Hello,

We build rack servers and need a network card that adds four RJ45 ports of 1 Gb/s each. It is a plain, low-priced option, so cost matters a great deal. We expect to take 200,000 a year.

The card goes into our OCP NIC 3.0 small form factor slot. The slot fixes the board at 76 x 115 x 1.57 mm, with 11.5 mm of room above it and 2 mm below. Behind the front, a strip 2.75 mm wide along each side runs in our guides and must stay bare. The rear edge enters a 168-contact SFF-TA-1002 4C+ socket. Our own lock drops into a 3.5 mm long notch in each side, centred 32 mm from the contact end. With the lock lifted, a technician must be able to swap the card without tools.

The chassis opening takes a front 71 mm wide and 15.07 mm high, and leaves a gap of about 0.5 mm above and below it. The card must bridge the gap to the chassis electrically on all four sides. Air holes in the front may be 3 x 3 mm at most.

Pushing the card home takes up to 110 N, by thumb, on the front or on the ports. A cable may also be pulled down at any port with 50 N. Ports must take standard plugs, screened or not, and show link and activity.

Our fans push air over the card from the contact end, at 0.76 m/s and up to 55 °C. The card has no fan of its own. With all ports busy it may draw 6 W from our 12 V supply, and its controllers must stay under 110 °C.

A metal tray runs below the card, so nothing live underneath may touch it. Serial codes, model and approval marks must be readable on the underside with the card out. Please keep the card under 120 g.

Regards

# The design

**1. What the slot leaves free**

The slot fixes the board's outline, contact edge and lock notches. The height is 2 + 1.57 + 11.5 = 15.07 mm. My work is to fit four ports, their heat and a stiff, earthed front into that. Three loads matter: 110 N pushing inwards on the front, the same on the ports, and 50 N down on a cable.

**2. Four ports in one row, sunk into the board**

- Two rows of two ports would need about twice the height of one port, and the whole front is only 15.07 mm high.
- Four single jacks at about 16 mm take 64 of the 71 mm. The 3.5 mm left at each side is less than a 4.2 mm nut.
- One bought four-port jack with magnetics and lights, at 14 mm pitch, is 58 mm wide. I choose this.

The jack is 11.3 mm high. Standing on the board it would reach 12.87 mm above the underside, but the front's upper flange has its inner face at 12.27. So the jack's nose sinks into a cut-out 58.6 mm wide and 13.3 mm deep, and its top lies at 10.7. Two arms of board, each 8.7 mm wide, remain beside it to carry the front.

Split pegs hold the jack until it is soldered. A 110 N push spread over its 52 tails is 2.1 N each. A 50 N pull at the mouth tips it about its front stand-offs: 50 x 18.8 / 11.1 = 85 N at the rear row of tails. If the loaded port's four rear tails took all of it, each solder joint would see 21 N over π x 0.5 x 1.57 = 2.5 mm², or 9 MPa.

**3. A thin front that survives thumbs**

The faceplate is a channel of 0.8 mm DC01 steel, nickel plated. The jack leaves only a 6.1 mm post at each side, and the posts carry the air holes. As a flat post it would fail: 55 N at mid-height, 4.5 mm above the narrowest section, 4.1 x 0.8 mm beside the lowest hole, gives about 570 MPa, at least twice the steel's yield.

So each post turns back into an ear that stands on the board. The push then tips the plate about its screws: 110 x 5.5 / 4.2 = 144 N on two feet of 2.2 x 0.8 mm, or 41 MPa on the FR4.

Two M2 screws enter solder nuts from below. Their seats are embossed up to the board, so the 0.8 mm heads end 0.4 mm inside the flange's outer face. Eight holes of 2 x 1.9 mm let the air out.

**4. Bridging the gap to the chassis**

Foam gasket would be dragged sideways at every insertion. I use arched finger springs of 0.05 mm stainless 301 above and below. They hook over the flange's rear edge and snap into its windows, so they need no fasteners. Their crests stand 1.0 mm proud, and a 0.5 mm gap presses them 0.5 mm.

The top spring has 13 fingers at 4.75 mm pitch. The bottom one has 11, because 13 would reach 30.7 mm from the centre and the screw seats begin at 28.5 mm. At each side a 0.1 mm spring is riveted inside the ear, and its crest stands 0.87 mm out through a window. Eight tabs on the jack's shield press against the upper flange.

**5. Heat with no fan**

Two dual-port controllers of 1.9 W each leave 0.9 W of a 4.7 W total for everything else. One four-port chip would save parts, but in the same 11 mm package it would put all 3.8 W through one pad.

One heat sink, 50 x 34 x 9 mm, covers both chips. Plain fins along the air would be simpler and offer more area. But the jack blocks the middle, so the air must turn sideways to the holes at x = ±32 mm. Cross-cut fins are open both ways. The sink has 149 of them and about 73 cm² of surface. At an assumed 25 W/m²K, 3.8 W warms it by 21 K. A 0.5 mm pad of 3 W/mK adds 2.6 K, so the chip's top is at about 79 °C.

The sink is aluminium 6063 at about 14 g. In copper it would weigh 46 g and take the card from 95 to 127 g.

Four sprung push pins hold it. Each spring (0.5 mm wire, 4 coils, 1.48 N/mm) is pressed 2.3 mm and gives 3.4 N, so 13.6 N in all. The pins need no nuts or screwdriver.

**6. A covered underside**

Solder tails stand 0.8 mm below the board and pin barbs 1.1 mm. A 0.25 mm polycarbonate film spans them with its inner face 1.25 mm down. It is taped only at the rear. Its front is tucked behind the lower flange and slides, because over a 50 K rise it grows about 0.25 mm more than the board. The labels go on its flat middle.

Held at its ends alone, the film's free 87 mm could sag by up to about 0.6 mm under its own weight, and the labels would hang 1.58 + 0.6 = 2.18 mm down, with room for only 2. So a strip of soft polyurethane foam, 60 x 3 mm and 1.25 mm thick, ties it to the board about midway. Silicone foam would shed its adhesive. The longest free stretch is then 44.5 mm, and as sag goes with the fourth power of length, 0.6 x (44.5 / 87)⁴ = 0.04 mm is left. The foam leans by about 0.12 mm as the film grows.

The film is 69.5 mm wide. The full 70.5 mm between the bare side strips would grow about 0.09 mm over the line at each side in a 50 K rise.

**7. Making 200,000 a year**

- Board: eight-layer FR4, drilled, plated, routed with 0.5 mm inside corners, and bevelled at the contacts.
- Faceplate: progressive die, which asks for one thickness and sloped seat walls. The jack opening is punched clear of the lower bend and then broached down to it; the seats are trimmed open at the side. Then tumble and nickel plate.
- EMI springs: stamped from hard strip, with inside bend radii of four thicknesses or more.
- Heat sink: extruded, sawn to length, cross-cut, milled at the corners, drilled, tumbled, black anodised. The extruded gaps are 2.3 mm wide and 7 mm deep, about 1 to 3.
- Pin springs: coiled from stainless 304 wire.
- Film, silicone pads, foam strip and white PET labels: die cut; the film is also perforated and folded.
- Bought: jack, controllers, nuts, screws, rivets, push pins.

**8. Order of assembly**

1. Solder the controllers and nuts to the board.
2. Press in the jack and solder it.
3. Aside, put springs and push pins into the sink and stick the pads on.
4. Lower the sink and press the pins home. Their tips enter the holes before the pads touch.
5. Aside, rivet the side springs into the faceplate.
6. Slide the faceplate over the jack and drive two screws from below.
7. Hook on the top and bottom springs and snap them in.
8. Stick the foam strip under the board, tuck in the film, press it onto the foam and tape its rear end.
9. Stick on the labels.

**9. Verdict on each target**

- Board, contacts and notches: met, 76 x 115 x 1.57 mm, 168 contacts, notches at 32 mm.
- Room: met above, where pin heads stand 11.1 mm over the board. Below, met by the sum: labels lie 1.58 mm down on a flat film, and 0.04 mm of sag makes 1.62 mm against 2. The foam strip is still to be tested warm, as the film must stay free to grow.
- Bare side strips behind the front: met. The film ends 0.5 mm short of the 2.75 mm line, and a 50 K rise leaves 0.5 - 0.09 = 0.41 mm at each side for cutting and placing.
- Front 71 x 15.07 mm: met. Air holes: met, 2 x 1.9 mm.
- Bridging on four sides: springs are on all four; contact force and shielding to be tested.
- 110 N push: to be tested. I estimate a lasting set of 0.03 mm in the faceplate, 0.11 mm at the worst tolerances, and collapse near 170 N. The set stays open: before release the faceplate needs a stronger steel than DC01, or your word that such a set is allowed, which I have yet to ask for.
- 50 N cable pull: to be tested. The sum covers only the solder, at 9 MPa.
- Standard plugs: to be tested. On nominal sizes they fit and latch, but the longest plug nose has only 0.06 mm to spare behind the latch. Each port has two lights.
- Power: 4.7 W against 6 W, to be measured.
- Controllers under 110 °C: about 79 °C estimated at the chip's top, to be tested. The air holes total only about 30 mm². The estimate takes the air at 55 °C all along the sink, so its warming and the flow that the holes let through must still be worked out, and if the flow falls short, the holes widened towards the 3 mm allowed and the posts' strength worked out again, as the posts have no room for more holes.
- Underside covered: met over the parts, with just 0.15 mm between barbs and film. Marks have four labels.
- Swap without tools: to be tested. Nothing on the card has to be undone, but the jack's nose gives only 3 mm to grip, so the card is first pushed out from inside.
- Mass: 95 g estimated against 120 g.
- Low price: not costed.

design.py (build123d, millimetres) builds the pieces and their assembly, and ends with product, the parts list, where each made piece names the folder of its shop programs. Its other words: joins: how the copies of a body hold; flexible: thin and springy; order: each copy with the way it comes from, and how far; show: about six seconds of the product at work; stands: false if it is held, hung or bolted down; mounted: what a wall, door or bench holds; set: formed after fitting; part_of: the larger machine; yearly: how many are made in a year; spec: the ratings, loads, sizes and flows of such a product; turn: leaves its place by turning; tools: tool points with their payload.

FILE: design.py
"""Quad-port gigabit network card, OCP NIC 3.0 small form factor, internal-lock type."""
from math import radians, tan

from build123d import *

# The card's frame: x across, y from the board's front edge to its fingers, z up from its underside.

# Board: OCP NIC 3.0 SFF outline with an SFF-TA-1002 4C+ edge
BOARD_W, BOARD_L, BOARD_T = 76, 115, 1.57
ROOM_ABOVE, ROOM_BELOW, GUIDE = 11.5, 2, 2.75
EDGE_TABS = [(26.8, 14), (10.4, 28), (-5.6, 14), (-22.6, 28)]  # middle, fingers a face
EDGE_PITCH, EDGE_MARGIN, TAB_R = 0.6, 1.1, 0.8
KEY_DEPTH, BEVEL, BEVEL_DEPTH = 7.1, 30, 0.4
PRONG_W, PRONG_DEPTH, PRONG_LEAD = 3.7, 6.2, (1.5, 2.8)
NOTCH_Y, NOTCH_L, NOTCH_DEPTH, ROUTER_R = 83, 3.5, 2.5, 0.5
SCREWS = [(-32.4, 4.9), (32.4, 4.9)]
TOOLING_HOLE, TOOLING_D = (-33.1, 105.4), 2
MOUNT_HOLE_D = 3.2  # for the nuts, the push pins and the jack's pegs

# Faceplate: fills the chassis opening of OCP NIC 3.0 SFF. Its ears stand on the board and prop the posts against the thumbs.
SHEET, BEND_R = 0.8, 0.4
OUTER_R = SHEET + BEND_R
PLATE_W, PLATE_FRONT, PLATE_REAR, PLATE_CORNER_R = 71, -1.4, 11.4, 2
PLATE_BOTTOM, PLATE_TOP = -ROOM_BELOW, BOARD_T + ROOM_ABOVE
UPPER_W = PLATE_W - 2 * OUTER_R
OPENING_W, PUNCH_R = 58.8, 0.4
SILL_Z = -0.85  # the opening's lower edge
LIP_Z = 11.4
VENT_X, VENT_Z, VENT_SIZE, VENT_PITCH, VENTS = 32.1, 5.8, (2, 1.9), 2.85, 4
WINDOW_W, WINDOW_FRONT, WINDOW_REAR = 4.9, 2.2, 4.2
SEAT_W, SEAT_H, SEAT_HOLE_D = 5.4, ROOM_BELOW - SHEET, 2.4
EAR_BOTTOM, EAR_TOP, EAR_REAR = 1.9, PLATE_TOP - OUTER_R, 11
FOOT_RAMP, FOOT_FRONT = 7, 8  # the ear comes down to the board behind the nut
EAR_WINDOW_FRONT, EAR_WINDOW_REAR, EAR_WINDOW_W = 0.6, 5, 6
RIVET_Y, RIVET_Z, RIVET_HOLE_D = 8, 6.8, 2.1

# Fasteners
SCREW_HEAD_D, SCREW_HEAD_H, RECESS_SPAN, RECESS_DEPTH, RECESS_W = 4.4, 0.8, 2.2, 1.1, 0.5
THREAD_D, THREAD_PITCH, SCREW_L = 2, 0.4, 4  # M2 x 4
NUT_D, NUT_H, PILOT_D, PILOT_L = 4.2, 1.5, 3, 1.4
RIVET_D, RIVET_HEAD_D, RIVET_TAIL = 2, 3.2, (3.2, 0.5)  # countersunk 90 degrees, flush with the ear

# EMI springs
STRIP = 0.05  # stays elastic when the chassis presses the crests in by 0.6
FINGER_PITCH, SLIT_W, SLIT_FRONT = 4.75, 0.3, 5.6
TOP_FINGERS, BOTTOM_FINGERS = 13, 11
FRONT_SLOPE, REAR_SLOPE, CREST_R = 20, 14, 3
HOOK_R, HOOK_LEG = (SHEET + STRIP) / 2, 1.2  # slid over the flange's rear edge
CATCH, CATCH_R, LEAD_IN = 0.4, 4.5 * STRIP, 40  # the tabs snap behind the windows' edges
SIDE_W, SIDE_CREST, SIDE_R = 5.6, (2.3, 1.15), 0.7
SIDE_STRIP, SIDE_TIP, SIDE_ROOT, SIDE_REAR = 0.1, (0.6, -1.3), 4.7, 10.4  # inside the ear

# Jack: four IEC 60603-7 (RJ45) ports, latch up, its nose sunk into the board
JACK_W, JACK_FRONT, JACK_REAR, JACK_BOTTOM, JACK_TOP = 58, -4.4, 28, -0.4, 10.7
SHIELD, SHIELD_WRAP = 0.2, 1.6
SUNK_REAR, SUNK_PLAY = 13, 0.3  # cut-out in the board
STAND_OFF, STAND_OFF_D = 0.4, 1.6  # keeps housing and shield off the tracks
PEG_D, PEG_SLIT = MOUNT_HOLE_D + 0.06, 0.8  # split pegs grip the board until it is soldered
PORT_PITCH, PORT_FLOOR = 14, 0.9
SHOULDER, PLUG_STOP = 2.4, 6.1  # from the mouth to the latch's catch, and on to the plug's stop
PLUG_NOSE, NOSE_Z = 8.5, 5  # room for the plug's nose: its end behind the catch, its floor above the port's
PORT_DEPTH = SHOULDER + PLUG_STOP
WALLS = [n * PORT_PITCH for n in (-1, 0, 1)]
STAND_OFFS, PEGS = [(x, y) for x in WALLS for y in (14.4, 26.5)], [(x, 18) for x in WALLS[::2]]
PORTS = [(n - 1.5) * PORT_PITCH for n in range(4)]
PORT_STEPS = [(11.9, 6.8), (6.3, 8.4), (4.06, 9.6)]  # width and height of plug body, latch, latch's neck
CONTACTS, CONTACT_PITCH, CONTACT_W, CONTACT_T = 8, 1.02, 0.45, 0.25
CONTACT_X = [port + (n - (CONTACTS - 1) / 2) * CONTACT_PITCH for port in PORTS for n in range(CONTACTS)]
CONTACT_KNEE, CONTACT_R, CONTACT_SLOPE = 3.7, 0.3, 19  # a hairpin whose knee lies under the port's floor
COMB_W, COMB_DEPTH, COMB_REAR, COMB_H = 0.6, 0.9, PORT_DEPTH + 1.5, 3.2  # slots in the floor and in the plug's stop
PLUG_TAB_Z, PLUG_TAB_W = 4.3, 2.6  # the shield's fingers on both sides of a plug
PLUG_TAB_LINE, PLUG_TAB_RECESS = [(0, 0.2), (0.8, 0.2), (3.7, -0.15), (4.7, 0.05)], (5.3, 0.45)  # depth, and place beyond the port's wall
LIGHT_X, LIGHT_Z, LIGHT_SIZE, LIGHT_DEPTH = 5.2, 9.2, (2.3, 1.1), 2
LIGHTS = [(port + side * LIGHT_X, LIGHT_Z) for port in PORTS for side in (-1, 1)]
SHIELD_TAB_X, SHIELD_TAB_W, SHIELD_TAB_ROOT, SHIELD_TAB_R, LANCE_W = 4.4, (2, 1), -3.8, 1, 2.5
SHIELD_TAB_KINK, SHIELD_TAB_CREST, SHIELD_TAB_TIP = (-0.5, 11.1), 1.6, 2.1  # under the lip and up to the upper flange
SHIELD_TAB_PRESS = 0.3
CLINCH_W, CLINCH_H = 3, 2  # tabs that close the shield's back
TAIL_D, TAIL_HOLE_D, TAIL_OUT = 0.5, 0.9, 0.8  # solder tails
TAIL_ROWS, PAIR_PITCH, PAIR_W, LIGHT_PITCH = (25.5, 23, 18.5), 2.8, 1.8, 2.54
SIGNAL_TAILS = [((n - 1.5) * PAIR_PITCH + leg * PAIR_W / 2, TAIL_ROWS[n % 2]) for n in range(4) for leg in (-1, 1)] + [(-1.5 * PAIR_PITCH, TAIL_ROWS[1])]
LIGHT_TAILS = [((n - 1.5) * LIGHT_PITCH, TAIL_ROWS[2]) for n in range(4)]
TAILS = [(port + x, y) for port in PORTS for x, y in SIGNAL_TAILS + LIGHT_TAILS]
LEG_W, LEG_HOLE_D = 1.2, 1.6  # the shield's legs
LEGS = [(side * (JACK_W - SHIELD) / 2, y) for side in (-1, 1) for y in (16, 20)]

# Heat sink and what lies under it
SINK_X, SINK_Y, SINK_W, SINK_L, SINK_BASE = 2.2, 61.7, 50, 34, 2
FIN_T, FIN_H, FIN_ROWS, FIN_W, FIN_COLUMNS = 1, 7, 11, 1.7, 15
ROW_PITCH, COLUMN_PITCH = (SINK_L - FIN_T) / (FIN_ROWS - 1), (SINK_W - FIN_W) / (FIN_COLUMNS - 1)
PIN_SPAN = (44, 28)
PINS = [(SINK_X + i * PIN_SPAN[0] / 2, SINK_Y + j * PIN_SPAN[1] / 2) for i in (-1, 1) for j in (-1, 1)]
CHIP_W, CHIP_H, PAD_T = 11, 1.4, 0.5
CHIPS = [(SINK_X - 12, SINK_Y), (SINK_X + 12, SINK_Y)]
SINK_Z = BOARD_T + CHIP_H + PAD_T
COIL_D, COIL_WIRE, COIL_FITTED, COILS = 5, 0.5, 6.2, 4
COIL_FREE = 8.5  # the pins' tips then find their holes before the pads touch
PIN_HEAD_D, PIN_HEAD_H = 6, 1
PIN_D, PIN_TIP_D, PIN_SLIT, BARB_D, BARB_W, BARB_L = 3, 2.4, (1.3, 6), 3.9, 2, 1.1
PIN_GRIP = SINK_Z + SINK_BASE + COIL_FITTED

# Insulator and labels
FILM, FILM_W, FILM_DROP, FOLD_R = 0.25, BOARD_W - 2 * GUIDE - 1, 1.5, 0.5  # off the guide strips even when warm
FILM_FOLDS, FILM_REAR = (11.6, 12.8, 100, 102), 107.4
PERFORATED = (0, 2, 3)  # the second fold is only creased
FILM_FRONT = 9.3  # tucked behind the lower flange, where it slides as the film warms
PERFORATION, PERFORATION_PITCH, PERFORATIONS = (2, 0.2), 3, 23
FOAM_STRIP, FOAM_AT = (60, 3), (0, 54)  # keeps the film from sagging; between the barbs and the controllers
LABEL_T = 0.08
CODE_LABEL, MODEL_LABEL, APPROVAL_LABEL = (13, 11.4, 0.5), (24.2, 12, 1.2), (35, 19.2, 2)  # width, height, corner
CODE_LABELS_AT, MODEL_LABEL_AT, APPROVAL_LABEL_AT = [(-26, 19.7), (-24.9, 50.3)], (20.1, 19.8), (2.2, 87.7)

ON_BASE = (Align.CENTER, Align.CENTER, Align.MIN)
HANGING = (Align.CENTER, Align.CENTER, Align.MAX)
FROM_EDGE = (Align.CENTER, Align.MIN)


def tab_width(fingers):
    return (fingers - 1) * EDGE_PITCH + 2 * EDGE_MARGIN


def board_outline():
    tabs = [(x - tab_width(n) / 2, x + tab_width(n) / 2) for x, n in EDGE_TABS]
    prong = BOARD_W / 2 - PRONG_W
    with BuildSketch() as outline:
        Rectangle(BOARD_W, BOARD_L, align=FROM_EDGE)
        Rectangle(JACK_W + 2 * SUNK_PLAY, 2 * (SUNK_REAR + SUNK_PLAY), mode=Mode.SUBTRACT)
        fillet([v for v in outline.vertices() if 0 < v.Y < BOARD_L], ROUTER_R)
        for (right, _), (_, left) in zip(tabs, tabs[1:]):  # key slots
            with Locations(((left + right) / 2, BOARD_L)):
                SlotOverall(2 * KEY_DEPTH, right - left, rotation=90, mode=Mode.SUBTRACT)
        for side in (-1, 1):
            edge = side * BOARD_W / 2
            with Locations((side * (prong + tabs[0][1]) / 2, BOARD_L)):
                RectangleRounded(prong - tabs[0][1], 2 * PRONG_DEPTH, ROUTER_R, mode=Mode.SUBTRACT)
            with Locations((edge, NOTCH_Y)):  # for the server's lock
                RectangleRounded(2 * NOTCH_DEPTH, NOTCH_L, ROUTER_R, mode=Mode.SUBTRACT)
            lead = [(edge, BOARD_L), (edge - side * PRONG_LEAD[0], BOARD_L), (edge, BOARD_L - PRONG_LEAD[1])]
            Polygon(*lead[::side], align=None, mode=Mode.SUBTRACT)
        fillet(outline.vertices().group_by(Axis.Y)[-1], TAB_R)
    return outline.face()


def make_board():
    with BuildPart() as board:
        with BuildSketch():
            add(board_outline())
            for places, d in ((SCREWS + PINS + PEGS, MOUNT_HOLE_D), (TAILS, TAIL_HOLE_D), (LEGS, LEG_HOLE_D), ([TOOLING_HOLE], TOOLING_D)):
                with Locations(*places):
                    Circle(d / 2, mode=Mode.SUBTRACT)
        extrude(amount=BOARD_T)
        with BuildSketch(Plane.YZ):  # bevel on both faces of the edge
            drop = BEVEL_DEPTH * tan(radians(BEVEL))
            Polygon((BOARD_L - BEVEL_DEPTH, 0), (BOARD_L, 0), (BOARD_L, drop), align=None)
            Polygon((BOARD_L - BEVEL_DEPTH, BOARD_T), (BOARD_L, BOARD_T - drop), (BOARD_L, BOARD_T), align=None)
        extrude(amount=BOARD_W / 2, both=True, mode=Mode.SUBTRACT)
    return board.part


def windows(fingers):
    """Middles of the flange windows: every second finger of a spring has a tab."""
    return [(n - (fingers - 1) / 2) * FINGER_PITCH for n in range(0, fingers, 2)]


def make_faceplate():
    floor, ceiling, bend_end = PLATE_BOTTOM + SHEET, PLATE_TOP - SHEET, PLATE_FRONT + OUTER_R
    with BuildPart() as plate:
        with BuildSketch(Plane.YZ) as channel:
            with Locations((PLATE_FRONT, (PLATE_BOTTOM + PLATE_TOP) / 2)):
                Rectangle(PLATE_REAR - PLATE_FRONT, PLATE_TOP - PLATE_BOTTOM, align=(Align.MIN, Align.CENTER))
                fillet(channel.vertices().group_by(Axis.X)[0], OUTER_R)
            with Locations((PLATE_FRONT + SHEET, (floor + ceiling) / 2)):
                RectangleRounded(2 * PLATE_REAR, ceiling - floor, BEND_R, align=(Align.MIN, Align.CENTER), mode=Mode.SUBTRACT)
        extrude(amount=PLATE_W / 2)
        for z, mode in ((floor, Mode.ADD), (PLATE_BOTTOM, Mode.SUBTRACT)):  # screw seat, open to the side
            with BuildSketch(Plane.XY.offset(z)):
                SlotCenterPoint((PLATE_W / 2, SCREWS[1][1]), SCREWS[1], SEAT_W + 2 * SEAT_H)
            extrude(amount=SEAT_H, taper=45, mode=mode)
        split(bisect_by=Plane.YZ.offset(PLATE_W / 2), keep=Keep.BOTTOM)
        with BuildSketch(Plane.XZ):  # room for the ear's bend, and its relief
            with Locations((UPPER_W / 2, EAR_BOTTOM - SHEET)):
                Rectangle(OUTER_R, PLATE_TOP, align=Align.MIN)
            with Locations((UPPER_W / 2, EAR_BOTTOM - SHEET / 2)):
                Circle(SHEET / 2)
        extrude(amount=PLATE_REAR, both=True, mode=Mode.SUBTRACT)
        with BuildSketch(Plane.XZ.offset(-bend_end)):
            with Locations((0, SILL_Z)):
                RectangleRounded(OPENING_W, PLATE_TOP - PLATE_BOTTOM, PUNCH_R, align=FROM_EDGE)
            with Locations((0, LIP_Z)):
                RectangleRounded(OPENING_W - 2 * SHEET, 2 * OUTER_R, PUNCH_R, align=FROM_EDGE, mode=Mode.SUBTRACT)
            with Locations((VENT_X, VENT_Z)), GridLocations(0, VENT_PITCH, 1, VENTS):
                RectangleRounded(*VENT_SIZE, PUNCH_R)
        extrude(amount=OUTER_R, mode=Mode.SUBTRACT)
        with Locations(((OPENING_W - SHEET) / 2, bend_end, PLATE_TOP)):
            Hole(SHEET / 2, OUTER_R)
        fillet([e for e in plate.edges().filter_by(Axis.Z).group_by(Axis.Y)[-1] if e.center().X > 1], PLATE_CORNER_R)
        with BuildSketch(Plane.XY.offset(EAR_BOTTOM)), Locations((UPPER_W / 2, bend_end)):  # the ear's bend
            Circle(OUTER_R)
            Circle(BEND_R, mode=Mode.SUBTRACT)
            Rectangle(OUTER_R, OUTER_R, align=(Align.MIN, Align.MAX), mode=Mode.INTERSECT)
        extrude(amount=EAR_TOP - EAR_BOTTOM)
        outside = Plane.YZ.offset(PLATE_W / 2)
        with BuildSketch(outside) as ear:
            Polygon((bend_end, EAR_BOTTOM), (FOOT_RAMP, EAR_BOTTOM), (FOOT_FRONT, BOARD_T), (EAR_REAR, BOARD_T), (EAR_REAR, EAR_TOP), (bend_end, EAR_TOP), align=None)
            fillet(ear.vertices().group_by(Axis.X)[-1], SHEET)
            with Locations((EAR_WINDOW_FRONT, RIVET_Z)):
                RectangleRounded(EAR_WINDOW_REAR - EAR_WINDOW_FRONT, EAR_WINDOW_W, PUNCH_R, align=(Align.MIN, Align.CENTER), mode=Mode.SUBTRACT)
        extrude(amount=-SHEET)
        with Locations(outside.location * Pos(RIVET_Y, RIVET_Z)):
            CounterSinkHole(RIVET_HOLE_D / 2, RIVET_HEAD_D / 2, SHEET, 90)
        with BuildSketch(), Locations(SCREWS[1]):
            Circle(SEAT_HOLE_D / 2)
        extrude(amount=-SHEET, mode=Mode.SUBTRACT)
        mirror(about=Plane.YZ)
        for z, fingers in ((PLATE_BOTTOM, BOTTOM_FINGERS), (ceiling, TOP_FINGERS)):
            with BuildSketch(Plane.XY.offset(z)), Locations(*[(x, WINDOW_FRONT) for x in windows(fingers)]):
                RectangleRounded(WINDOW_W, WINDOW_REAR - WINDOW_FRONT, PUNCH_R, align=FROM_EDGE)
            extrude(amount=SHEET, mode=Mode.SUBTRACT)
    return plate.part


def finger_line():
    """Middle of an EMI finger over y, with the flange's outer face at 0: lead-in, catch, arch, hook."""
    under = -SHEET - STRIP / 2
    front, rear = WINDOW_REAR, PLATE_REAR
    start, end = front - HOOK_R / tan(radians(FRONT_SLOPE / 2)), rear + HOOK_R / tan(radians(REAR_SLOPE / 2))
    up, down = tan(radians(FRONT_SLOPE)), tan(radians(REAR_SLOPE))
    run = (end - start) * down / (up + down)
    knee = front + CATCH - CATCH_R - STRIP / 2 + CATCH_R / tan(radians(LEAD_IN / 2))
    tip = (front - STRIP, under - (knee - front + STRIP) * tan(radians(LEAD_IN)))
    corners = [tip, (knee, under), (start, under), (start + run, under + run * up), (end, under), (rear - HOOK_LEG, under)]
    with BuildLine() as line:
        FilletPolyline(*corners, radius=[CATCH_R, HOOK_R, CREST_R, HOOK_R])
    return line.wire()


def make_finger_spring(fingers):
    runs, finger = finger_line().order_edges(), FINGER_PITCH - SLIT_W
    with BuildPart() as spring:
        with BuildSketch(Plane.YZ):
            trace(runs[4:], STRIP)
        extrude(amount=(fingers * FINGER_PITCH - SLIT_W) / 2, both=True)
        with BuildSketch(), Locations((0, SLIT_FRONT + PLATE_REAR / 2)), GridLocations(FINGER_PITCH, 0, fingers - 1, 1):
            SlotOverall(PLATE_REAR, SLIT_W, rotation=90)
        extrude(amount=CREST_R, both=True, mode=Mode.SUBTRACT)
        with BuildSketch(*[Plane.YZ.offset(x) for x in windows(fingers)]):  # tabs
            trace(runs[:4], STRIP)
        extrude(amount=finger / 2, both=True)
    return spring.part


def make_top_spring():
    return make_finger_spring(TOP_FINGERS)


def make_bottom_spring():
    return make_finger_spring(BOTTOM_FINGERS)


def side_line():
    """Middle of the side spring over y, with the ear's outer face at 0: both ends lie inside, and the crest stands out through the window."""
    inside = -SHEET - SIDE_STRIP / 2
    with BuildLine() as line:
        FilletPolyline(SIDE_TIP, SIDE_CREST, (SIDE_ROOT, inside), (SIDE_REAR, inside), radius=SIDE_R)
    return line.wire()


def make_side_spring():
    with BuildPart() as spring:
        with BuildSketch(Plane.YZ):
            trace(side_line(), SIDE_STRIP)
        extrude(amount=SIDE_W / 2, both=True)
        with Locations((0, RIVET_Y)):
            Hole(RIVET_HOLE_D / 2)
    return spring.part


def film_line():
    """Middle of the insulator over y: loose on the lower flange, down clear of tails and barbs, up to the board."""
    levels = (PLATE_BOTTOM + SHEET + STRIP + FILM / 2, FILM / 2 - FILM_DROP, -FILM / 2)
    with BuildLine() as line:
        FilletPolyline(*[(y, levels[n // 2]) for n, y in enumerate((FILM_FRONT, *FILM_FOLDS, FILM_REAR))], radius=FOLD_R)
    return line.wire()


def make_insulator():
    with BuildPart() as film:
        with BuildSketch(Plane.YZ):
            trace(film_line(), FILM)
        extrude(amount=FILM_W / 2, both=True)
        with BuildSketch(), Locations(*[(0, FILM_FOLDS[n]) for n in PERFORATED]), GridLocations(PERFORATION_PITCH, 0, PERFORATIONS, 1):
            Rectangle(*PERFORATION)
        extrude(amount=-ROOM_BELOW, mode=Mode.SUBTRACT)
    return film.part


def make_foam_strip():
    with BuildPart() as strip:
        Box(*FOAM_STRIP, FILM_DROP - FILM, align=HANGING)
    return strip.part


def make_label(width, height, corner):
    with BuildPart() as label:
        with BuildSketch():
            RectangleRounded(width, height, corner)
        extrude(amount=LABEL_T)
    return label.part


def make_code_label():
    return make_label(*CODE_LABEL)


def make_model_label():
    return make_label(*MODEL_LABEL)


def make_approval_label():
    return make_label(*APPROVAL_LABEL)


def sink_section():
    with BuildSketch() as section:
        Rectangle(SINK_L, SINK_BASE, align=FROM_EDGE)
        with GridLocations(ROW_PITCH, 0, FIN_ROWS, 1):
            Rectangle(FIN_T, SINK_BASE + FIN_H, align=FROM_EDGE)
    return section.face()


def make_heat_sink():
    with BuildPart() as sink:
        with BuildSketch(Plane.YZ):
            add(sink_section())
        extrude(amount=SINK_W / 2, both=True)
        with BuildSketch(Plane.XY.offset(SINK_BASE)):
            with GridLocations(COLUMN_PITCH, 0, FIN_COLUMNS - 1, 1):  # cross cuts
                Rectangle(COLUMN_PITCH - FIN_W, SINK_L)
            with GridLocations(SINK_W, SINK_L, 2, 2):  # two by two fins give way to each spring
                Rectangle(4 * COLUMN_PITCH, 4 * ROW_PITCH)
        extrude(amount=FIN_H, mode=Mode.SUBTRACT)
        with GridLocations(*PIN_SPAN, 2, 2):
            Hole(MOUNT_HOLE_D / 2)
    return sink.part


def make_thermal_pad():
    with BuildPart() as pad:
        with BuildSketch():
            RectangleRounded(CHIP_W, CHIP_W, PAD_T)
        extrude(amount=PAD_T)
    return pad.part


def make_pin_spring():
    with BuildPart() as spring:
        Cylinder(COIL_D / 2, COIL_FITTED, align=ON_BASE)
        Hole(COIL_D / 2 - COIL_WIRE)
    return spring.part

def make_push_pin():
    with BuildPart() as pin:
        with BuildSketch(Plane.XZ):
            Polygon((0, -BARB_L), (PIN_TIP_D / 2, -BARB_L), (BARB_D / 2, 0), (PIN_D / 2, 0), (PIN_D / 2, PIN_GRIP),
                    (PIN_HEAD_D / 2, PIN_GRIP), (PIN_HEAD_D / 2, PIN_GRIP + PIN_HEAD_H), (0, PIN_GRIP + PIN_HEAD_H), align=None)
        revolve(axis=Axis.Z)
        fillet(pin.edges().sort_by(Axis.Z)[-1], PIN_HEAD_H / 2)
        with BuildSketch(), GridLocations(0, BARB_D + BARB_W, 1, 2):  # flats, so that the closed barb passes its hole
            Rectangle(BARB_D, BARB_D)
        extrude(amount=-BARB_L, mode=Mode.SUBTRACT)
        Box(PIN_SLIT[0], BARB_D, 2 * PIN_SLIT[1], mode=Mode.SUBTRACT)  # the slit lets the barb close
    return pin.part


def make_controller():
    with BuildPart() as chip:
        Box(CHIP_W, CHIP_W, CHIP_H, align=ON_BASE)
    return chip.part

def make_nut():
    with BuildPart() as nut:
        Cylinder(NUT_D / 2, NUT_H, align=ON_BASE)
        Cylinder(PILOT_D / 2, PILOT_L, align=HANGING)
        Hole(THREAD_D / 2)
    return nut.part


def make_screw():
    with BuildPart() as screw:
        Cylinder(SCREW_HEAD_D / 2, SCREW_HEAD_H, align=ON_BASE)
        fillet(screw.edges().sort_by(Axis.Z)[-1], SCREW_HEAD_H / 2)
        Cylinder(THREAD_D / 2, SCREW_L, align=HANGING)
        with BuildSketch(Plane.XZ), Locations((0, SCREW_HEAD_H)):  # cross recess
            Trapezoid(RECESS_SPAN, RECESS_DEPTH, 55, rotation=180, align=FROM_EDGE)
        wing = extrude(amount=RECESS_W / 2, both=True, mode=Mode.SUBTRACT)
        add(wing, rotation=(0, 0, 90), mode=Mode.SUBTRACT)
    return screw.part


def make_rivet():
    shank, grip, (tail_d, tail_h) = RIVET_D / 2, SHEET + SIDE_STRIP, RIVET_TAIL
    with BuildPart() as rivet:
        with BuildSketch(Plane.XZ):
            Polygon((0, 0), (0, -grip - tail_h), (tail_d / 2, -grip - tail_h), (tail_d / 2, -grip), (shank, -grip),
                    (shank, shank - RIVET_HEAD_D / 2), (RIVET_HEAD_D / 2, 0), align=None)
        revolve(axis=Axis.Z)
    return rivet.part


def port_sketch(steps, play=0):
    with BuildSketch() as ports, Locations(*[(x, PORT_FLOOR - play) for x in PORTS]):
        for width, height in steps:
            Rectangle(width + 2 * play, height + play, align=FROM_EDGE)
    return ports.sketch


def make_jack_housing():
    face, belly = Plane.XZ.offset(-JACK_FRONT - SHIELD), BOARD_T + STAND_OFF
    with BuildPart() as housing:
        with BuildSketch(Plane.YZ):
            Polygon((JACK_FRONT + SHIELD, JACK_BOTTOM + SHIELD), (SUNK_REAR, JACK_BOTTOM + SHIELD), (SUNK_REAR, belly), (JACK_REAR - SHIELD, belly),
                    (JACK_REAR - SHIELD, JACK_TOP - SHIELD), (JACK_FRONT + SHIELD, JACK_TOP - SHIELD), align=None)
        extrude(amount=JACK_W / 2 - SHIELD, both=True)
        with BuildSketch(face):
            add(port_sketch(PORT_STEPS))
        extrude(amount=-PORT_DEPTH, mode=Mode.SUBTRACT)
        with BuildSketch(face.offset(-SHOULDER)), Locations(*[(x, PORT_FLOOR + NOSE_Z) for x in PORTS]):  # the latch springs up behind two shoulders
            Rectangle(PORT_STEPS[1][0], PORT_STEPS[2][1] - NOSE_Z, align=FROM_EDGE)
        extrude(amount=-PLUG_NOSE, mode=Mode.SUBTRACT)
        comb = CONTACT_KNEE - 2 * CONTACT_R
        with BuildSketch(face.offset(-comb)), Locations(*[(x, PORT_FLOOR - COMB_DEPTH) for x in CONTACT_X]):  # the contacts sink into slots
            Rectangle(COMB_W, COMB_DEPTH + COMB_H, align=FROM_EDGE)
        extrude(amount=comb - COMB_REAR, mode=Mode.SUBTRACT)
        with BuildSketch(face), Locations(*[(x, PLUG_TAB_Z) for x in PORTS]):
            Rectangle(PORT_STEPS[0][0] + 2 * PLUG_TAB_RECESS[1], PLUG_TAB_W + SHIELD)
        extrude(amount=-PLUG_TAB_RECESS[0], mode=Mode.SUBTRACT)
        with BuildSketch(face), Locations(*LIGHTS):
            Rectangle(*LIGHT_SIZE)
        extrude(amount=SHIELD - LIGHT_DEPTH, mode=Mode.SUBTRACT)
        for places, d, end in ((STAND_OFFS, STAND_OFF_D, BOARD_T), (TAILS, TAIL_D, -TAIL_OUT), (PEGS, PEG_D, 0)):
            with BuildSketch(Plane.XY.offset(belly)), Locations(*places):
                Circle(d / 2)
            extrude(amount=end - belly)
        with BuildSketch(), Locations(*PEGS):
            Rectangle(PEG_SLIT, 2 * PEG_D)
        extrude(amount=BOARD_T, mode=Mode.SUBTRACT)
    return housing.part


def earthing_tab():
    """Lanced from the shield's top and tapered; drawn free."""
    root, crest = JACK_TOP - SHIELD / 2, PLATE_TOP - SHEET + SHIELD_TAB_PRESS - SHIELD / 2
    start, (wide, narrow) = SHIELD_TAB_ROOT - SHIELD, SHIELD_TAB_W
    with BuildPart() as tab:
        with BuildSketch(Plane.YZ):
            with BuildLine():
                FilletPolyline((start, root), (SHIELD_TAB_ROOT, root), SHIELD_TAB_KINK, (SHIELD_TAB_CREST, crest), (SHIELD_TAB_TIP, crest), radius=SHIELD_TAB_R)
            trace(line_width=SHIELD)
        extrude(amount=wide / 2, both=True)
        with BuildSketch():
            Polygon((-wide / 2, start), (wide / 2, start), (narrow / 2, SHIELD_TAB_TIP), (-narrow / 2, SHIELD_TAB_TIP), align=None)
        extrude(amount=PLATE_TOP, mode=Mode.INTERSECT)
    return tab.part


def make_jack_shield():
    hem, tab, tabs = BOARD_T + STAND_OFF, earthing_tab(), [port + side * SHIELD_TAB_X for port in PORTS for side in (-1, 1)]
    with BuildPart() as shield:
        with BuildSketch(Plane.YZ):
            Polygon((JACK_FRONT, JACK_BOTTOM - SHIELD), (JACK_FRONT + SHIELD_WRAP, JACK_BOTTOM - SHIELD), (JACK_FRONT + SHIELD_WRAP, JACK_BOTTOM),
                    (SUNK_REAR, JACK_BOTTOM), (SUNK_REAR, hem), (JACK_REAR, hem), (JACK_REAR, JACK_TOP), (JACK_FRONT, JACK_TOP), align=None)
        extrude(amount=JACK_W / 2, both=True)
        fillet(shield.faces().sort_by(Axis.Y)[0].edges(), 1.5 * SHIELD)
        with Locations((0, JACK_FRONT + SHIELD, JACK_BOTTOM + SHIELD)):
            Box(JACK_W - 2 * SHIELD, JACK_REAR - JACK_FRONT - 2 * SHIELD, JACK_TOP - JACK_BOTTOM - 2 * SHIELD,
                align=(Align.CENTER, Align.MIN, Align.MIN), mode=Mode.SUBTRACT)
        with BuildSketch(Plane.XZ.offset(-JACK_FRONT)):
            add(port_sketch(PORT_STEPS, SHIELD / 2))
            with Locations(*LIGHTS):
                Rectangle(*LIGHT_SIZE)
        extrude(amount=-SHIELD, mode=Mode.SUBTRACT)
        with BuildSketch(Plane.XY.offset(JACK_TOP)), Locations(*[(x, SHIELD_TAB_ROOT - SHIELD) for x in tabs]):
            Rectangle(LANCE_W, SHIELD_TAB_TIP - SHIELD_TAB_ROOT + 4 * SHIELD, align=FROM_EDGE)
        extrude(amount=-SHIELD, mode=Mode.SUBTRACT)
        with Locations(*[(x, 0) for x in tabs]):
            add(tab)
        with BuildSketch(*[Plane.XY.shift_origin((x, JACK_FRONT + SHIELD, 0)).offset(PLUG_TAB_Z) for x in PORTS]):  # they earth a screened plug
            with BuildLine():
                FilletPolyline(*[(PORT_STEPS[0][0] / 2 + beyond, depth) for depth, beyond in PLUG_TAB_LINE], radius=SHIELD_TAB_R)
            trace(line_width=SHIELD)
            mirror(about=Plane.YZ)
        extrude(amount=PLUG_TAB_W / 2, both=True)
        with Locations(*[(x, JACK_REAR, JACK_TOP) for x in WALLS]):
            Box(CLINCH_W, SHIELD, CLINCH_H, align=(Align.CENTER, Align.MIN, Align.MAX))
        with BuildSketch(Plane.XY.offset(hem)), Locations(*LEGS):
            Rectangle(SHIELD, LEG_W)
        extrude(amount=-hem - TAIL_OUT)
    return shield.part


def make_jack_contact():
    """Over the depth from the port's mouth, with its floor at 0."""
    low, corner, tip = CONTACT_T / 2 - COMB_DEPTH, CONTACT_KNEE - CONTACT_R / tan(radians(CONTACT_SLOPE / 2)), (PORT_DEPTH + COMB_REAR) / 2
    with BuildPart() as contact:
        with BuildSketch(Plane.YZ):
            with BuildLine():
                FilletPolyline((COMB_REAR, low), (corner, low), (tip, low + (tip - corner) * tan(radians(CONTACT_SLOPE))), radius=CONTACT_R)
            trace(line_width=CONTACT_T)
        extrude(amount=CONTACT_W / 2, both=True)
    return contact.part


def make_jack_light():
    with BuildPart() as light:
        Box(LIGHT_SIZE[0], LIGHT_DEPTH, LIGHT_SIZE[1], align=(Align.CENTER, Align.MIN, Align.CENTER))
    return light.part


if __name__ == "__main__":
    card = Location((0, 0, BOARD_L), (-90, 0, 0))
    ears = [card * Location((side * PLATE_W / 2, 0, RIVET_Z), (0, side * 90, 0)) for side in (-1, 1)]
    on_film = card * Pos(0, 0, -FILM_DROP - LABEL_T)
    side_spring, rivet, nut, screw, code_label = make_side_spring(), make_rivet(), make_nut(), make_screw(), make_code_label()
    chip, pad, pin, coil = make_controller(), make_thermal_pad(), make_push_pin(), make_pin_spring()
    contact, light = make_jack_contact(), make_jack_light()
    assembly = Compound(children=[
        card * make_board(),  # Board-1
        card * make_faceplate(),  # Faceplate-1
        card * Pos(0, 0, PLATE_TOP) * make_top_spring(),  # Top EMI spring-1
        card * Location((0, 0, PLATE_BOTTOM), (0, 180, 0)) * make_bottom_spring(),  # Bottom EMI spring-1
        *[ear * side_spring for ear in ears],  # Side EMI spring
        *[ear * Pos(0, RIVET_Y) * rivet for ear in ears],  # Rivet
        *[card * Pos(x, y, BOARD_T) * nut for x, y in SCREWS],  # Solder nut
        *[card * Location((x, y, -SHEET), (0, 180, 0)) * screw for x, y in SCREWS],  # Screw
        card * make_jack_housing(),  # Jack housing-1
        card * make_jack_shield(),  # Jack shield-1
        *[card * Pos(x, JACK_FRONT + SHIELD, PORT_FLOOR) * contact for x in CONTACT_X],  # Jack contact
        *[card * Pos(x, JACK_FRONT, z) * light for x, z in LIGHTS],  # Jack LED
        *[card * Pos(x, y, BOARD_T) * chip for x, y in CHIPS],  # Controller
        *[card * Pos(x, y, BOARD_T + CHIP_H) * pad for x, y in CHIPS],  # Thermal pad
        card * Pos(SINK_X, SINK_Y, SINK_Z) * make_heat_sink(),  # Heat sink-1
        *[card * Pos(x, y, SINK_Z + SINK_BASE) * coil for x, y in PINS],  # Pin spring
        *[card * Pos(x, y) * pin for x, y in PINS],  # Push pin
        card * Pos(*FOAM_AT) * make_foam_strip(),  # Foam strip-1
        card * make_insulator(),  # Insulator-1
        *[on_film * Pos(x, y) * code_label for x, y in CODE_LABELS_AT],  # Code label
        on_film * Pos(*MODEL_LABEL_AT) * make_model_label(),  # Model label-1
        on_film * Pos(*APPROVAL_LABEL_AT) * make_approval_label(),  # Approval label-1
    ])


def copies(name, count):
    return [f"{name}-{n + 1}" for n in range(count)]


FRONT, ABOVE, BELOW = [0, 0, 1], [0, 1, 0], [0, -1, 0]
JACK = "RJ45 1x4 gigabit jack with magnetics and LEDs, tab up, sunk, 58 x 32.4 x 11.3"
JACK_PARTS = ["Jack housing-1", "Jack shield-1", *copies("Jack contact", len(CONTACT_X)), *copies("Jack LED", len(LIGHTS))]
LABELS = [*copies("Code label", 2), "Model label-1", "Approval label-1"]
EMI_SPRING = {"material": "stainless spring steel 301", "finish": "stainless steel", "flexible": True}
LABEL = {"material": "PET", "finish": "white plastic"}

product = {
    "name": "Quad-port gigabit OCP NIC 3.0 network card",
    "yearly": 200000,
    "pieces": {
        "Board": {"folder": "board", "material": "FR4", "finish": "green"},
        "Faceplate": {"folder": "faceplate", "material": "steel DC01", "finish": "nickel"},
        "Top EMI spring": {"folder": "top_spring", **EMI_SPRING},
        "Bottom EMI spring": {"folder": "bottom_spring", **EMI_SPRING},
        "Side EMI spring": {"folder": "side_spring", **EMI_SPRING},
        "Heat sink": {"folder": "heat_sink", "material": "aluminium 6063-T6", "finish": "black anodised"},
        "Thermal pad": {"folder": "thermal_pad", "material": "silicone", "finish": "grey rubber"},  # ceramic-filled, 3 W/mK
        "Pin spring": {"folder": "pin_spring", "material": "stainless steel 304", "finish": "stainless steel"},
        "Foam strip": {"folder": "foam_strip", "material": "PU foam", "finish": "grey rubber"},  # soft, flame-retardant, sticky on both faces
        "Insulator": {"folder": "insulator", "material": "PC V0", "finish": "#27282e plastic", "flexible": True},
        "Code label": {"folder": "code_label", **LABEL},
        "Model label": {"folder": "model_label", **LABEL},
        "Approval label": {"folder": "approval_label", **LABEL},
        "Jack housing": {"bought": JACK, "material": "PBT-GF30 V0", "finish": "black plastic", "grams": 22},  # with its tinned tails
        "Jack shield": {"bought": JACK, "material": "brass C260", "finish": "nickel", "grams": 7, "flexible": True},  # only its tabs and fingers flex
        "Jack contact": {"bought": JACK, "material": "phosphor bronze", "finish": "gold"},
        "Jack LED": {"bought": JACK, "material": "PC", "finish": "clear"},
        "Controller": {"bought": "dual-port gigabit Ethernet controller chip, BGA-169 11 x 11, 1.9 W", "finish": "black plastic", "grams": 0.4},
        "Push pin": {"bought": "heat sink push pin 3 x 12", "material": "PA6", "finish": "black plastic", "flexible": True},
        "Solder nut": {"bought": "surface-mount solder nut M2, 4.2 x 1.5", "material": "steel", "finish": "tin",
                       "threads": [{"male": False, "d": THREAD_D, "pitch": THREAD_PITCH, "from": [0, 0, -PILOT_L], "to": [0, 0, NUT_H]}]},
        "Screw": {"bought": "wafer head screw M2x4, cross recess, with locking patch", "material": "steel", "finish": "nickel",
                  "threads": [{"male": True, "d": THREAD_D, "pitch": THREAD_PITCH, "from": [0, 0, 0], "to": [0, 0, -SCREW_L]}]},
        "Rivet": {"bought": "countersunk semi-tubular rivet 2 x 2, head 3.2", "material": "steel", "finish": "nickel", "set": True},
    },
    "joins": [
        *[[part, "Board-1", "solder"] for part in [*copies("Controller", 2), *copies("Solder nut", 2), *JACK_PARTS[:2]]],
        *[[pad, "Heat sink-1", "glue"] for pad in copies("Thermal pad", 2)],  # they cling by their own tack
        *[[pin, "Board-1", "snap"] for pin in copies("Push pin", 4)],
        *[[spring, "Faceplate-1", "snap"] for spring in ("Top EMI spring-1", "Bottom EMI spring-1")],
        *[[f"Rivet-{n}", piece, "stake"] for n in (1, 2) for piece in ("Faceplate-1", f"Side EMI spring-{n}")],
        ["Insulator-1", "Board-1", "glue"],  # a strip of tape at the rear end only, drawn without thickness
        *[["Foam strip-1", part, "glue"] for part in ("Board-1", "Insulator-1")],
        *[[label, "Insulator-1", "glue"] for label in LABELS],
    ],
    "order": [
        {"put": ["Board-1"]},
        {"put": copies("Controller", 2) + copies("Solder nut", 2), "from": ABOVE, "travel": 10},
        {"put": JACK_PARTS, "from": ABOVE, "travel": 15},
        {"group": "sink", "steps": [
            {"put": ["Heat sink-1"]},
            {"put": copies("Pin spring", 4), "from": ABOVE, "travel": 15},
            {"put": copies("Push pin", 4), "from": ABOVE, "travel": 20},  # their barbs keep the springs on the sink
            {"put": copies("Thermal pad", 2), "from": BELOW, "travel": 10}]},
        {"put": ["@sink"], "from": ABOVE, "travel": 15},
        {"group": "faceplate", "steps": [
            {"put": ["Faceplate-1"]},
            {"put": ["Side EMI spring-1"], "from": [1, 0, 0], "travel": 10}, {"put": ["Rivet-1"], "from": [-1, 0, 0], "travel": 10},
            {"put": ["Side EMI spring-2"], "from": [-1, 0, 0], "travel": 10}, {"put": ["Rivet-2"], "from": [1, 0, 0], "travel": 10}]},
        {"put": ["@faceplate"], "from": FRONT, "travel": 25},
        {"put": copies("Screw", 2), "from": BELOW, "travel": 10},
        *[{"put": [spring], "turn": {"at": [0, z - out * SHEET / 2, BOARD_L - PLATE_REAR], "axis": [-out, 0, 0], "angle": 13},
           "path": [[0, 0, -HOOK_LEG - 0.2], [0, out * 10, 0]]}  # the hooks slide over the rear edge, then the tabs snap into the windows
          for spring, z, out in (("Top EMI spring-1", PLATE_TOP, 1), ("Bottom EMI spring-1", PLATE_BOTTOM, -1))],
        {"put": ["Foam strip-1"], "from": BELOW, "travel": 10},
        {"put": ["Insulator-1"], "path": [[0, 0, FILM_FRONT - PLATE_REAR - 1], [0, -10, 0]]},
        {"put": LABELS, "from": BELOW, "travel": 10},
    ],
    "show": [{"light": True, "seconds": 2}, {"light": False, "seconds": 0.5}, {"light": True, "seconds": 3.5}],
    "stands": False, "mounted": ["Faceplate-1"], "part_of": "server",  # the server's guides, socket and lock hold the board itself
    "spec": {
        "mates": [["Board-1", "OCP NIC"], ["Jack housing-1", "RJ45 jack"]],
        "swap": {"pull": FRONT, "grip": "Jack shield-1", "tools": False},  # once the server's own lock is lifted out of the side notch
        "air": {"in": [0, 0, -1], "watts": 4.7, "rise": 15, "inlet": 55, "m_s": 0.76},
        "volts": 12, "watts": 4.7, "grams": 95,  # the management chips also draw a few mA at 3.3 V
        "loads": [{"on": "Faceplate-1", "newtons": 110, "way": [0, 0, -1]},  # pushed home against the socket's 92 N and the springs' drag
                  {"on": "Jack housing-1", "newtons": 110, "way": [0, 0, -1]},
                  {"on": "Jack housing-1", "newtons": 50, "way": BELOW, "at": [PORTS[-1], PORT_FLOOR, BOARD_L - JACK_FRONT]}],  # a cable pulled aside
    },
}
